A supplier of furniture linoleum shows its sheet at fairs and in showrooms. Flat swatches don't tell visitors how far the sheet bends or how it springs back. The supplier needs a hand-folded ball that changes shape: something to pick up, squeeze, open and close again.

Many visitors handle it each day, without instructions. Their fingers do all the work, since there is no supply on the stand. It is held in two hands and need not stand up. It must stay closed when put down, and nothing small may come off. The coloured face of the sheet has to be what people see and touch.

The ball is a middle-priced item that stays with the showroom. A small sheet-goods workshop makes it. The number doesn't pay for dedicated cutting or forming tools, but one simple bench fixture is acceptable. Assembly is by hand.

| Need | Target or limit |
|---|---|
| Yearly volume | 200 |
| Size when closed | Fits a 125 mm cube; at least 90 mm across at its widest |
| Mass | 100 g at most |
| Shapes it holds by itself | At least two |
| Force to work any movement | 10 N at most |
| Squeeze when closed | Stays closed at 15 N |
| Pull on any one part | 20 N without coming loose |
| Sheet to be shown (given) | Linoleum with a paper back, 2 mm thick, 2.1 kg/m² |
| Tightest bend of that sheet (given) | 25 mm radius on the inside |
| Place of use | Indoors, 18 to 25 °C |

# The design

**What the sheet allows**

The sheet is both the exhibit and the structure. It bends to a 25 mm inside radius, so it can bow but not crease. Its modulus isn't given. I take 150 MPa and leave out the glued cloth, which adds stiffness, so every force below is a first estimate, to be tried on a lined sample.

Five cases matter: squeezing the open ball, pushing an end shut, freeing a tucked tip, squeezing the closed ball, and a visitor pulling on one panel.

**A ball that isn't rigid**

| Choice | Option | Result |
|---|---|---|
| Shell | Twelve flat rhombi, hinged all round | A closed convex shell of flat panels is rigid. It can't change shape. |
| Shell | **Four diamonds in a ring, four petals above and four below** | The diamonds bow at the waist, so the ring moves. The petals open the ends. |
| Folds | Bend the sheet itself | A 65° fold at 25 mm inside radius uses 26 × 1.13 = 29 mm of sheet. A diamond is only 50 mm across between opposite seams. |
| Folds | **Cloth behind a gap** | The whole fold takes 3.5 mm. |
| Closure | Magnets | Small parts glued to a paper back, which a visitor could pull off. |
| Closure | **Tips tucked under one another** | No extra pieces, and it shows the sheet's spring. |

Each petal hangs on two diamonds. With stiff diamonds the ring would lock. Because they bow, each open half of the ring has one freedom: two opposite diamonds lean in while the other two lean out.

**How big the ball has to be**

A diamond bows 74° over 59.4 mm of arc, with its coloured face hollow. When its neighbours are squeezed flat, they fold back 49° and it folds on by 41°, so it bows an estimated 74 × 41 / 49 = 62° more. The middle of the sheet is then at 59.4 / 2.37 = 25 mm, which is 24 mm on the inside and past the 25 mm limit. The 125 mm cube allows about 12% more than the size I choose, but nothing stops the neighbours at flat, so a larger ball could still be crushed too far. So the squeeze needs a limit instead, and I keep the size: each diamond measures 75 mm between the middles of its two openings, and the ball is about 105 mm wide.

**Petals that lock each other**

All eight petals share one blank. Two edges are seams. The tip lies 88 mm up from the opening and 16 mm off the middle line, so a tucked tip passes the pole and goes under the next petal's long edge. Opposite long edges stay about 8 mm apart at the pole.

Tucked, a petal bows 75° at 28 mm inside radius. Let go, it springs up against its neighbour, with an estimated 12 N. Since each tip is held by the next all round, none can leave first. The tuck then holds from a friction of about 0.25. Untucked, the petals spring straight and stay open.

**What the fingers have to give**

There are no motors, bearings, cables or brakes. The sheet's stiffness sets the forces.

- Diamond at full squeeze: 150 × 62 × 2³/12 / 25 = 248 N mm across the waist. Fingers press its flat neighbours, whose ends stand 31 mm above the waist. As the petals' corners are square, these lean in √2 times as fast as it leans out, so each takes 248 / (1.41 × 31) = about 6 N.
- Petal while being tucked: it is pushed in to about 100°, at 25 mm inside radius. With 49 mm of width, 150 × 49 × 2³/12 / 26 = 190 N mm. A push square to the tip has a lever of about 33 mm, so it takes about 6 N.
- Tip being freed from a closed end: its neighbours load it as well, with the estimated 12 N of the tuck, so the first one may take more than 10 N. The petals must be narrower where they bow; how much has to be worked out and tried, as a weaker tuck also bears less when squeezed.

**Seams without pins**

Every panel has a 0.3 mm woven polyester lining, glued all over. A petal's lining runs on through both its seams and is glued, cloth to cloth, behind the neighbouring diamonds.

Those diamonds are curved, so each flap is snipped into tabs 5.9 mm wide up the diamond. On the 47.3 mm radius of the lining's inner face, a flat tab is out by 5.9² / (8 × 47.3) = 0.09 mm. One unsnipped flap 25.6 mm high would be out by 1.7 mm.

The long side has four tabs and the short side three, because the petal curls away at the end of the short seam. There a 2.4 mm lip only closes the groove, which is narrower once folded.

The panels' corners are clipped where seams meet. This leaves the square openings and keeps cloth from bunching where folds cross.

**Pieces for 200 balls a year**

| Piece | Count | Material | Process |
|---|---|---|---|
| Diamond | 4 | Furniture linoleum, a leather-like sheet, 2 mm | Cut flat; four seam edges sanded to a 1.5 mm bevel at 45° |
| Upper petal, lower petal | 4 + 4 | The same | Cut flat; two seam edges bevelled |
| Diamond lining | 4 | Polyester fabric, 0.3 mm | Laser-cut flat, which seals the edge |
| Upper lining, lower lining | 4 + 4 | The same | Laser-cut flat with its tabs |

Cutting by program needs no die. It asks for flat blanks, and nothing here is formed: closing the ring bows the diamonds, and the tuck curls the petals. The linings stay 0.3 mm inside the panels' free edges, so that no cloth shows there. Sheet, cloth and polychloroprene contact adhesive are bought in.

**Glue it flat, then close the ring**

1. Lay all twelve panels face down in a flat nest, the one fixture. Its ribs set every gap to 3.5 mm.
2. Glue on the diamonds' linings, then the petals' with their flaps. This makes 14 of the 16 seams on a flat, backed surface.
3. After a day, bend the row round. Press the last two flaps behind the first diamond, working through the open ends, with a 3.5 mm strip in the gap.
4. Push the tips in one over the other, and flex the last in under the first.

A flap that peels can be reached through an open end and glued again.

**Check against the brief**

| Target | Verdict |
|---|---|
| 200 a year | Tools met: no dies or forming tools, one flat nest. At a day each in it, 200 rows take 200 working days; the handwork has to be timed. |
| Closed size | Met: about 105 mm wide (at least 90) and 112 mm high (at most 125). With one end open it is about 137 mm high. |
| 100 g | Met: 0.0332 m² × 2.1 kg/m² = 70 g of sheet, less about 1.5 g of bevels. Cloth and adhesive bring the estimate to 75 g. |
| Two held shapes | To be tested: open at both ends it holds by the sheet's stiffness, but closed, or open at one end, it relies on a friction of about 0.25 |
| 10 N to work it | Missed, on an assumed modulus: perhaps 12 N to free the first tip. To be tested: about 6 N at full squeeze, and as much to tuck |
| Closed at 15 N | To be tested: estimated to bear 20 N, before the tuck is weakened. Put down, it bears only its own 0.7 N. |
| 20 N pull | To be tested. If the short flap takes it all, 20 N / 24 mm of crease = 0.8 N/mm, against an assumed peel strength of 1 N/mm. Pulled aslant, the end tab takes more: how much has to be worked out. |
| 25 mm bend radius | Missed: an estimated 24 mm at full squeeze. To be tested: 28 mm when tucked, but 25 mm, with no margin, while a tip is pushed in |
| Indoors, 18 to 25 °C | To be tested with the bend radius, at the cool end |
| Cost | Not costed: sheet, cloth and handwork have to be priced before release |
| Coloured face | Met outside, on all twelve panels. Cloth shows in the seams and open ends: the supplier has to say if it may. |
| Nothing small comes off | Met for whole pieces: the smallest is about 61 mm across. To be tested: whether a cracked corner or a torn tab can come off. |
| Many visitors, no instructions | Not shown: the supplier has to say how many openings it must last. Cracks, and a set from staying closed, have to be tried, as does use by newcomers. |

Three weak spots stay open:

- The open ball has no stops. Crushed to the full squeeze, at an estimated 6 N, the diamonds pass the sheet's limit. A stop would add pieces inside and stiffen the movement. Even so, cloth tapes between opposite diamonds, across each open end, must go taut before that limit; their length and glued ends have to be worked out and tried.
- The closure relies on friction alone, so a polished or greasy face has to be tried. If it slips, the tips need a notch that catches their neighbour's edge; its shape has to be worked out and tried.
- The last two flaps are pressed by hand, without the nest behind them. They are the first places to look for peeling. If they peel, they need a clamp that reaches in.

**Bends too far, opens too hard**

The model that follows has neither the tapes nor the narrower petals. Both hold up release.

design.py (build123d, millimetres) builds the pieces and their assembly, and ends with product, the parts list, where each made piece names the folder of its shop programs. Its other words: bodies: what moves as one, the first standing still; joins: how the copies of a body hold; joints: a tree, each at 0 in the pose drawn; loops: pins that close a linkage; followers: pushed along until they touch; order: each copy with the way it comes from, and how far; show: about six seconds of the product at work; stands: false if it is held, hung or bolted down; slings: cloth or cord fast to two bodies; bends: pressed aside as the other moves; limbs: a latch, tab or flap that bends as part of its piece; yearly: how many are made in a year; spec: the ratings, loads, sizes and flows of such a product; drives: what moves each axis.

FILE: design.py
"""Folding linoleum ball: a ring of four diamonds, with four petals above and four below, hinged by their cloth lining."""
from collections import namedtuple
from itertools import pairwise
from math import asin, atan2, degrees, inf, radians, sqrt, tan

from build123d import *


# Every panel is cut flat, glued flat and never formed: closing the ring bows the diamonds, and the tuck curls the petals.
# Layers. The linoleum's back is z = 0, and the cloth lies beneath it.
SHEET = 2.0  # furniture linoleum on its paper back: 2.1 kg a square metre, about 150 MPa, R25 at least where it flexes
CLOTH = 0.3  # woven polyester, glued all over with polychloroprene contact adhesive, 250 g a square metre
LINING_INSET = 0.3  # from a panel's free edges

# Flat pattern: the diamonds lie corner to corner in a row, with a petal in each notch above and below
SIDES = 4
DIAGONAL = 75  # from one square opening to the next
SPREAD = 45  # from a petal's middle line to each of its seams, so that the whole row lies flat
SEAM_START = 7.5  # along the seam, from the middle of a square opening
SEAM_END = 46
GAP = 3.5  # of free cloth between two panels
BEVEL = 1.5  # at 45 degrees, on both edges of every seam
TIP = (-16, 88)  # one blank for all eight petals; tucked, opposite long edges stay 8 apart at the pole
SHOULDER = (-32, 69)
TIP_RADIUS = 1.5

# Hinges. A petal's lining runs on through both its seams, and is glued behind the diamonds as two flaps.
# One cloth behind all panels can't be creased round the openings, so each petal brings its own part of it
# A crease runs straight, so each flap is snipped into tabs, and each tab lies on its own stretch of the bow
TAB_PITCH = 6.4  # up the diamond
TAB_LENGTH = 17  # across the diamond, a lap of 12 square to the seam
TAB_TAPER = 0.5  # on each side
SNIP = 0.5
TABS = {1: 4, -1: 3}  # on the long and the short side; the short flap ends where the petal curls away
LIP = 2.4  # beyond the short flap, the cloth only closes the groove
LIP_START = 38  # along the seam
CREASE_RADIUS = 0.8  # outside; the slack in the middle of a seam isn't drawn

# The closed ring
WAIST_OUT = 40.6  # from the ball's axis to the back of a diamond's middle
LEAN = 23  # of a petal, toward the axis
RISE = 0.5  # of a petal, as its hinges give

# A bow begins on a line that crosses y at start and is turned by skew. A positive angle bows away from the orange face.
Bow = namedtuple("Bow", "start skew angle radius")
WAIST_RADIUS = 45  # a diamond bows over its whole height; squeezed until its neighbours are flat, it keeps R28
WAIST_BOW = 74
WAIST_ARC = radians(WAIST_BOW) * (WAIST_RADIUS + SHEET / 2)
WAIST = Bow(-WAIST_ARC / 2, 0, -WAIST_BOW, WAIST_RADIUS)
# Tucked, each tip lies 6 under its neighbour's long edge and springs up against it with 12 N. That holds from a friction of 0.25.
TUCK = Bow(37, 23, 75, 28)  # upper petals; the lower ones tuck in the same way
OPEN = Bow(48, 10, 0, inf)  # lower petals: untucked, and flat

EDGE = DIAGONAL / sqrt(2)  # of a diamond, and from the ball's axis to an opening
PETAL = Pos(0, -EDGE, 0) * Rot(90 - LEAN, 0, 0) * Pos(0, RISE, 0)  # at the front opening
DIAMOND = {side: Rot(0, 0, side * 180 / SIDES) * Pos(0, -WAIST_OUT, 0) * Rot(90, 0, 0) for side in (-1, 1)}  # left and right of it


def at(place, *point):
    return (place * Pos(*point)).position


def seam_point(along, inward, side=1):
    """In the flat, from the middle of an opening: along its right (1) or left (-1) seam, and in toward the petal."""
    x, y, _ = at(Rot(0, 0, SPREAD), along, inward)
    return Vector(side * x, y)


def inset(outline, by=LINING_INSET):
    """An anticlockwise outline, drawn in on every side."""
    normals = [Vector(a.Y - b.Y, b.X - a.X).normalized() for a, b in pairwise(outline + outline[:1])]
    return [corner + (m + n) * by / (1 + m.dot(n)) for corner, m, n in zip(outline, normals[-1:] + normals, normals)]


# Outlines in the flat, and their seam edges; all run anticlockwise
LONG_SIDE = [seam_point(along, GAP / 2) for along in (SEAM_START, SEAM_END)]
SHORT_SIDE = [seam_point(along, GAP / 2, -1) for along in (SEAM_END, SEAM_START)]
PETAL_OUTLINE = [*LONG_SIDE, Vector(TIP), Vector(SHOULDER), *SHORT_SIDE]
QUARTER = [Vector(DIAGONAL / 2, 0) + seam_point(along, -GAP / 2, -1) for along in (SEAM_START, SEAM_END)]
DIAMOND_SIDES = [[Vector(x * p.X, y * p.Y) for p in QUARTER[::x * y]] for x, y in ((1, 1), (-1, 1), (-1, -1), (1, -1))]
DIAMOND_OUTLINE = [corner for edge in DIAMOND_SIDES for corner in edge]


def bow_line(bow):
    return Pos(0, bow.start) * Rot(0, 0, bow.skew)


def from_bow(outline, bow):
    """An outline with x along the first line of its bow, and y across it."""
    return [at(bow_line(bow).inverse(), corner) for corner in outline]


def middle_radius(bow):
    """Of the linoleum's middle layer, which keeps its length; negative where the orange face is hollow."""
    return (bow.radius + SHEET / 2) * (1 if bow.angle > 0 else -1)


def rolled(bow, y):
    """Where the linoleum's back lies, y past the first line of its bow."""
    radius = middle_radius(bow)
    arc = min(max(y, 0), radius * radians(bow.angle))
    centre = Pos(0, 0, SHEET / 2 - radius)
    return centre * Rot(-degrees(arc / radius), 0, 0) * centre.inverse() * Pos(0, y - arc)


WAIST_START = rolled(WAIST, WAIST_ARC / 2).inverse()  # a diamond's origin is its middle

# root: where the crease begins, x along it and y outward; outline: past the crease
Tab = namedtuple("Tab", "root width fold outline")


def past_crease(root, fold):
    return root * Pos(0, 0, -CREASE_RADIUS) * Rot(-fold, 0, 0) * Pos(0, 0, CREASE_RADIUS)


def tab(side, number):
    """A tab, seen from its petal. It lies on the diamond's lining, within 0.1, and is creased where it meets the petal's plane."""
    up = seam_point(SEAM_START, 0).Y + (number + 0.5) * TAB_PITCH
    seat = PETAL.inverse() * DIAMOND[side] * WAIST_START * rolled(WAIST, WAIST_ARC / 2 + up) * Pos(0, 0, -CLOTH)
    half = side * (TAB_PITCH - SNIP) / 2
    first, second = (Axis.X.located(seat * Pos(0, y)).intersect(Plane.XY) for y in (half, -half))
    fold = Plane(seat).z_dir.get_angle(Vector(0, 0, 1))
    root = Plane(first, x_dir=second - first).location * Pos(0, -CREASE_RADIUS * tan(radians(fold / 2)))
    reach = max(abs(at(seat.inverse(), (first + second) / 2).X) - TAB_LENGTH, SNIP)  # short of the diamond's middle line
    end = [at(past_crease(root, fold).inverse() * seat, -side * reach, way * (half - side * TAB_TAPER)) for way in (-1, 1)]
    width = (second - first).length
    return Tab(root, width, fold, [Vector(0, 0), *(Vector(p.X, p.Y) for p in reversed(end)), Vector(width, 0)])


FLAPS = {side: [tab(side, number) for number in range(count)] for side, count in TABS.items()}


def lining_outline():
    """A petal's lining in the flat, up to the creases of its tabs."""
    first, *crown, last = inset(PETAL_OUTLINE)
    lip = [seam_point(along, GAP / 2 - LIP, -1) for along in (SEAM_END - SNIP, LIP_START)]
    long, short = ([at(tab.root, x, 0) for tab in FLAPS[side][::side] for x in (tab.width, 0)] for side in (1, -1))
    return [first, *long, *crown, *lip, *short, last]


def width_at(blank, y):
    """The left and right edge of a blank at y."""
    xs = [a.X + (b.X - a.X) * (y - a.Y) / (b.Y - a.Y) for a, b in pairwise(blank + blank[:1]) if (a.Y - y) * (b.Y - y) <= 0 and abs(b.Y - a.Y) > 1e-6]
    return min(xs), max(xs)


def bowed_layer(outline, bow, thickness, start=Location(), tip_radius=0):
    """A layer of a panel: a flat, a round arch and a second flat. A negative thickness lies behind the linoleum."""
    blank = from_bow(outline, bow)
    arc = middle_radius(bow) * radians(bow.angle)
    centre = start * Pos(0, 0, SHEET / 2 - middle_radius(bow))
    with BuildPart() as layer:
        # The arch's cut edges, from corner to corner of the blank
        for y0, y1 in pairwise([0, *sorted({round(p.Y, 6) for p in blank if 0 < p.Y < arc}), arc]):
            for y in (y0 + (y1 - y0) * k / 6 for k in range(7)):
                left, right = width_at(blank, y)
                with BuildSketch(Plane(start * rolled(bow, y) * Rot(90, 0, 0))):
                    with Locations(((left + right) / 2, SHEET / 2)):
                        Rectangle(right - left, 2 * SHEET)
            loft()
        # Its round faces
        with BuildSketch(Plane(start * Rot(90, 0, 0))):
            with Locations((0, thickness / 2)):
                Rectangle(2 * DIAGONAL, abs(thickness))
        revolve(axis=Axis((0, 0, 0), (-bow.angle, 0, 0)).located(centre), revolution_arc=abs(bow.angle), mode=Mode.INTERSECT)
        # The flats before and after it
        for y, side in ((0, Align.MAX), (arc, Align.MIN)):
            with BuildSketch(Plane(start * rolled(bow, y))) as flat:
                Polygon(*[(p.X, p.Y - y) for p in blank], align=None)
                if tip_radius:
                    fillet(flat.vertices().sort_by(Axis.Y)[-1], tip_radius)
                Rectangle(2 * DIAGONAL, DIAGONAL, align=(Align.CENTER, side), mode=Mode.INTERSECT)
            extrude(amount=thickness)
    return layer.part


def flat_layer(outline, thickness):
    """A layer of an open petal."""
    with BuildPart() as layer:
        with BuildSketch() as blank:
            Polygon(*from_bow(outline, OPEN), align=None)
            fillet(blank.vertices().sort_by(Axis.Y)[-1], TIP_RADIUS)
        extrude(amount=thickness)
    return layer.part


def on_edge(edge, share, bow, start=Location()):
    """A place on the linoleum's back, a share of the way along a seam edge: x along the edge, y into the panel."""
    a, b = from_bow(edge, bow)
    x, y, _ = a + (b - a) * share
    return start * (rolled(bow, y) if bow.angle else Pos(0, y)) * Pos(x, 0) * Rot(0, 0, degrees(atan2(b.Y - a.Y, b.X - a.X)))


def bevelled(layer, edges, bow, start=Location()):
    with BuildPart() as panel:
        add(layer)
        points = [at(on_edge(edge, share, bow, start), 0, 0, SHEET) for edge in edges for share in (0.03, 0.97)]
        chamfer(panel.edges().filter_by(lambda edge: any(edge.distance_to(point) < 0.01 for point in points)), BEVEL)
    return panel.part


def with_flaps(layer, bow):
    with BuildPart() as lining:
        add(layer)
        for tab in FLAPS[1] + FLAPS[-1]:
            root = bow_line(bow).inverse() * tab.root
            with BuildSketch(Plane(root * Rot(90, 0, 0))):
                Rectangle(tab.width, CLOTH, align=(Align.MIN, Align.MAX))
            revolve(axis=Axis((0, 0, -CREASE_RADIUS), (-1, 0, 0)).located(root), revolution_arc=tab.fold)
            with BuildSketch(Plane(past_crease(root, tab.fold))):
                Polygon(*reversed(tab.outline), align=None)
            extrude(amount=-CLOTH)
    return lining.part


def make_diamond():
    return bevelled(bowed_layer(DIAMOND_OUTLINE, WAIST, SHEET, WAIST_START), DIAMOND_SIDES, WAIST, WAIST_START)


def make_diamond_lining():
    return bowed_layer(inset(DIAMOND_OUTLINE), WAIST, -CLOTH, WAIST_START)


def make_upper_petal():
    return bevelled(bowed_layer(PETAL_OUTLINE, TUCK, SHEET, tip_radius=TIP_RADIUS), [LONG_SIDE, SHORT_SIDE], TUCK)


def make_upper_lining():
    return with_flaps(bowed_layer(lining_outline(), TUCK, -CLOTH, tip_radius=TIP_RADIUS), TUCK)


def make_lower_petal():
    return bevelled(flat_layer(PETAL_OUTLINE, SHEET), [LONG_SIDE, SHORT_SIDE], OPEN)


def make_lower_lining():
    return with_flaps(flat_layer(lining_outline(), -CLOTH), OPEN)


# Places. Number 1 is the front opening with its two petals and the diamond to its left. The lower tips reach z = 0.
WAIST_HEIGHT = (PETAL * bow_line(OPEN) * flat_layer(PETAL_OUTLINE, SHEET)).bounding_box().max.Z
STATIONS = [Pos(0, 0, WAIST_HEIGHT) * Rot(0, 0, 360 / SIDES * k) for k in range(SIDES)]
UPTURNED = [station * Rot(0, 180, 0) for station in STATIONS]
DIAMONDS = [station * DIAMOND[-1] for station in STATIONS]
UPPERS = [station * PETAL * bow_line(TUCK) for station in STATIONS]
LOWERS = [station * PETAL * bow_line(OPEN) for station in UPTURNED]

if __name__ == "__main__":
    diamond, diamond_lining = make_diamond(), make_diamond_lining()
    upper_petal, upper_lining = make_upper_petal(), make_upper_lining()
    lower_petal, lower_lining = make_lower_petal(), make_lower_lining()
    assembly = Compound(children=[
        *[place * diamond for place in DIAMONDS],  # Diamond
        *[place * diamond_lining for place in DIAMONDS],  # Diamond lining
        *[place * upper_petal for place in UPPERS],  # Upper petal
        *[place * upper_lining for place in UPPERS],  # Upper lining
        *[place * lower_petal for place in LOWERS],  # Lower petal
        *[place * lower_lining for place in LOWERS],  # Lower lining
    ])

# Folds, in degrees from the pose as drawn. Each open half of the ring has one freedom: two opposite diamonds lean in while
# the other two lean out, and its eight seams fold together. A tucked end is stiff, and keeps its half from being squeezed.
FLARE = degrees(asin(sqrt(2) - 1))  # the lean of the fold lines at which four square corners close the ring
SEAM_RANGE = [-20, 20]  # until two diamonds are flat, which takes under 8 N; shut at both ends, the ball bears 20 N
WAIST_RANGE = [-2 * FLARE, 90 - 2 * FLARE]  # from flat, until the neighbours are flat
SPRUNG = -45  # an upper tip, let out of its tuck: it springs straight and stays open by itself
SPREAD_OUT = -20  # beyond that, by hand
PUSHED_IN = 100  # a lower tip while it is being tucked: R25 over 45 of its length
SQUEEZE = 8

RING = range(1, SIDES + 1)
FACE = Pos(0, -EDGE, 0) * Rot(90 - FLARE, 0, 0)  # the plane of a petal's two fold lines
LONG_SEAM, SHORT_SEAM = (FACE * Rot(0, 0, 90 - side * SPREAD) for side in (1, -1))


def right_of(k):
    return k % SIDES + 1


def spot(place, point=(0, 0, 0)):
    return [round(v, 5) for v in at(place, point)]


def way(place, direction=(0, 0, 1)):
    return [round(v, 6) for v in at(place, direction) - place.position]


# Each petal hangs by two seams on the diamonds to its left and right: the upper ones on their upper halves,
# the lower ones on the halves that bow at the waist.
Seam = namedtuple("Seam", "name place body")
Petal = namedtuple("Petal", "name panel lining tip root range left right")
UPPER_PETALS = [
    Petal(f"upper petal {k}", f"Upper petal-{k}", f"Upper lining-{k}", f"upper tip {k}", place, [SPRUNG + SPREAD_OUT, 0],
          Seam(f"upper left seam {k}", station * SHORT_SEAM, f"diamond {k}"),
          Seam(f"upper right seam {k}", station * LONG_SEAM, f"diamond {right_of(k)}"))
    for k, station, place in zip(RING, STATIONS, UPPERS)]
LOWER_PETALS = [
    Petal(f"lower petal {k}", f"Lower petal-{k}", f"Lower lining-{k}", f"lower tip {k}", place, [SPREAD_OUT, PUSHED_IN],
          Seam(f"lower left seam {k}", station * LONG_SEAM, f"waist {k}"),
          Seam(f"lower right seam {k}", station * SHORT_SEAM, f"waist {right_of(k)}"))
    for k, station, place in zip(RING, UPTURNED, LOWERS)]
PETALS = UPPER_PETALS + LOWER_PETALS
RING_CLOSERS = PETALS[SIDES - 1:]  # their right seams close the ring, and a loop round each opening
TOP_OPEN = {p.tip: SPRUNG for p in UPPER_PETALS}
TOP_TUCKED = {p.tip: 0 for p in UPPER_PETALS}
BOTTOM_TUCKED = {p.tip: TUCK.angle for p in LOWER_PETALS}
# Each tip, and the one whose long edge lies over it when they are tucked
COVERED_BY = {a.tip: b.tip for petals in (UPPER_PETALS[::-1], LOWER_PETALS) for a, b in pairwise(petals + petals[:1])}


def fold_line(seam, along=(SEAM_START + SEAM_END) / 2):
    return {"at": spot(seam.place, (along, 0, 0)), "axis": way(seam.place, (1, 0, 0))}


def cloth_hinge(petal, seam, on, moves):
    return {"name": seam.name, "type": "hinge", "on": on, "moves": moves, **fold_line(seam), "range": SEAM_RANGE,
            "flexes": petal.lining, "holds_by": "hand", "after": TOP_OPEN}


def waist(k):
    # A diamond bends all along its arc; here the lower half turns as one about the line between two openings
    return {"name": f"waist {k}", "of": f"Diamond-{k}", "box": [[-EDGE, -EDGE, -EDGE], [EDGE, 0, EDGE]],
            "at": spot(DIAMONDS[k - 1], (0, 0, DIAGONAL / 2 - WAIST_OUT)), "axis": way(DIAMONDS[k - 1], (-1, 0, 0)),
            "range": WAIST_RANGE, "after": TOP_OPEN}


def curl(petal, name, layer, start=0):
    # A tip curls and uncurls all along its length, between flat and the upper petals' bow; here it turns as one about a line
    return {"name": name, "of": layer, "box": [[-EDGE, start, -EDGE], [EDGE, DIAGONAL, EDGE]],
            "at": spot(petal.root, (0, 0, SHEET / 2)), "axis": way(petal.root, (-1, 0, 0)), "range": petal.range}


def petal_tip(petal):
    crown = UPPER_PETALS if petal in UPPER_PETALS else LOWER_PETALS
    return {**curl(petal, petal.tip, petal.panel), "holds_by": [petal.tip, COVERED_BY[petal.tip]],
            "after": {p.tip: p.range[0] for p in crown if p != petal}}


def tip_lining(petal):
    return curl(petal, f"{petal.tip} lining", petal.lining, TAB_PITCH if petal in UPPER_PETALS else 0)  # past the short flap


def put(copy, place, direction, travel=60):
    return {"put": [copy], "from": way(place, direction), "travel": travel}


def lined(name, panel, lining, place):
    return {"group": name, "steps": [{"put": [panel]}, put(lining, place, (0, 0, -1))]}


def assembly_order():
    """All twelve panels are laid face down in a flat nest, whose ribs set every gap. The diamonds' linings are rolled on, and then
    the petals' with their flaps: that makes 14 seams. After a day the row is bent round, and the two flaps at its end are pressed
    behind the first diamond, between finger and thumb through the open ends, against a strip as wide as a rib. The tuck comes last.
    """
    # Here each panel is brought to the place that it has in the finished ball
    steps = [lined(f"lined diamond {k}", f"Diamond-{k}", f"Diamond lining-{k}", DIAMONDS[k - 1]) for k in RING]
    steps += [lined(f"lined {p.name}", p.panel, p.lining, p.root * Rot(-TUCK.angle / 2, 0, 0)) for p in PETALS]
    for k, p in zip(RING, LOWER_PETALS):
        steps += [put(f"@lined diamond {k}", DIAMONDS[k - 1], (0, 0, 1)), put(f"@lined {p.name}", p.root, (0, 1, 0))]
    return steps + [put(f"@lined {p.name}", p.root, (0, 1, 0)) for p in reversed(UPPER_PETALS)]


def squeeze(angle):
    return {p.left.name: side * angle for p, side in ((UPPER_PETALS[0], 1), (LOWER_PETALS[0], -1))}


LINOLEUM = {"material": "leather", "finish": "#f0624a rubber"}
POLYESTER = {"material": "fabric", "finish": "black fabric"}

product = {
    "name": "Folding linoleum ball",
    "yearly": 200,
    "pieces": {
        "Diamond": {"folder": "diamond", **LINOLEUM},
        "Upper petal": {"folder": "upper_petal", **LINOLEUM},
        "Lower petal": {"folder": "lower_petal", **LINOLEUM},
        "Diamond lining": {"folder": "diamond_lining", **POLYESTER},
        "Upper lining": {"folder": "upper_lining", **POLYESTER},
        "Lower lining": {"folder": "lower_lining", **POLYESTER},
    },
    "bodies": {
        **{f"diamond {k}": [f"Diamond-{k}", f"Diamond lining-{k}"] for k in RING},
        **{p.name: [p.panel, p.lining] for p in PETALS},
    },
    "joins": [
        *[[f"Diamond lining-{k}", panel, "glue"] for k in RING for panel in (f"Diamond-{k}", f"waist {k}")],
        *[[p.lining, p.panel, "glue"] for p in PETALS],
    ],
    "limbs": [*[waist(k) for k in RING], *[petal_tip(p) for p in PETALS], *[tip_lining(p) for p in PETALS]],
    # A lining is glued to its petal out to the tip; here that part of it follows the tip
    "followers": [{"joint": f"{p.tip} lining", "between": [f"{p.tip} lining", p.tip], "toward": -1} for p in PETALS],
    # The sixteen seams. At each, a flap is glued cloth to cloth on the diamond's lining, over 230 square millimetres or so.
    # These bonds tie two bodies together, so they stand here and under loops, and not among the joins
    "joints": [
        *[cloth_hinge(p, p.right, p.name, p.right.body) for p in PETALS if p not in RING_CLOSERS],
        *[cloth_hinge(p, p.left, p.left.body, p.name) for p in PETALS],
    ],
    "loops": [  # cloth hinges like the others, with no pin; the one that closes the ring is listed at both its ends
        *[{"between": [p.right.body, p.name], **fold_line(p.right, SEAM_END)} for p in RING_CLOSERS],
        {"between": [RING_CLOSERS[0].right.body, RING_CLOSERS[0].name], **fold_line(RING_CLOSERS[0].right, SEAM_START)},
    ],
    "slings": [[f"Diamond lining-{k}", f"diamond {k}", f"waist {k}"] for k in RING],  # glued all over, it bows with its diamond
    # Going into its tuck or out of it, a tip is pushed past its neighbour's long edge, and both flex aside
    "bends": [[tip, cover] for tip, cover in COVERED_BY.items()],
    # No supply, motor, sensor or cable: fingers work every fold, and the room inside is empty
    "drives": [],
    "order": assembly_order(),
    "show": [
        {"move": TOP_OPEN, "seconds": 1},
        {"move": squeeze(SQUEEZE), "seconds": 0.8},
        {"move": squeeze(-SQUEEZE), "seconds": 1.2},
        {"move": squeeze(0), "seconds": 0.5},
        {"move": TOP_TUCKED, "seconds": 1},
        # The lower tips are pushed in one over the other, and the last is flexed in under the first
        *[{"move": {p.tip: PUSHED_IN}, "seconds": 0.4} for p in LOWER_PETALS],
        {"move": BOTTOM_TUCKED, "seconds": 0.4},  # let go, each springs up against the next, and none can leave first
    ],
    "stands": False,  # it is held in two hands
    "spec": {"size": [100, 100, 130], "grams": 75},  # estimates, within 15%; the mass from linoleum of 2.1 kg a square metre
}
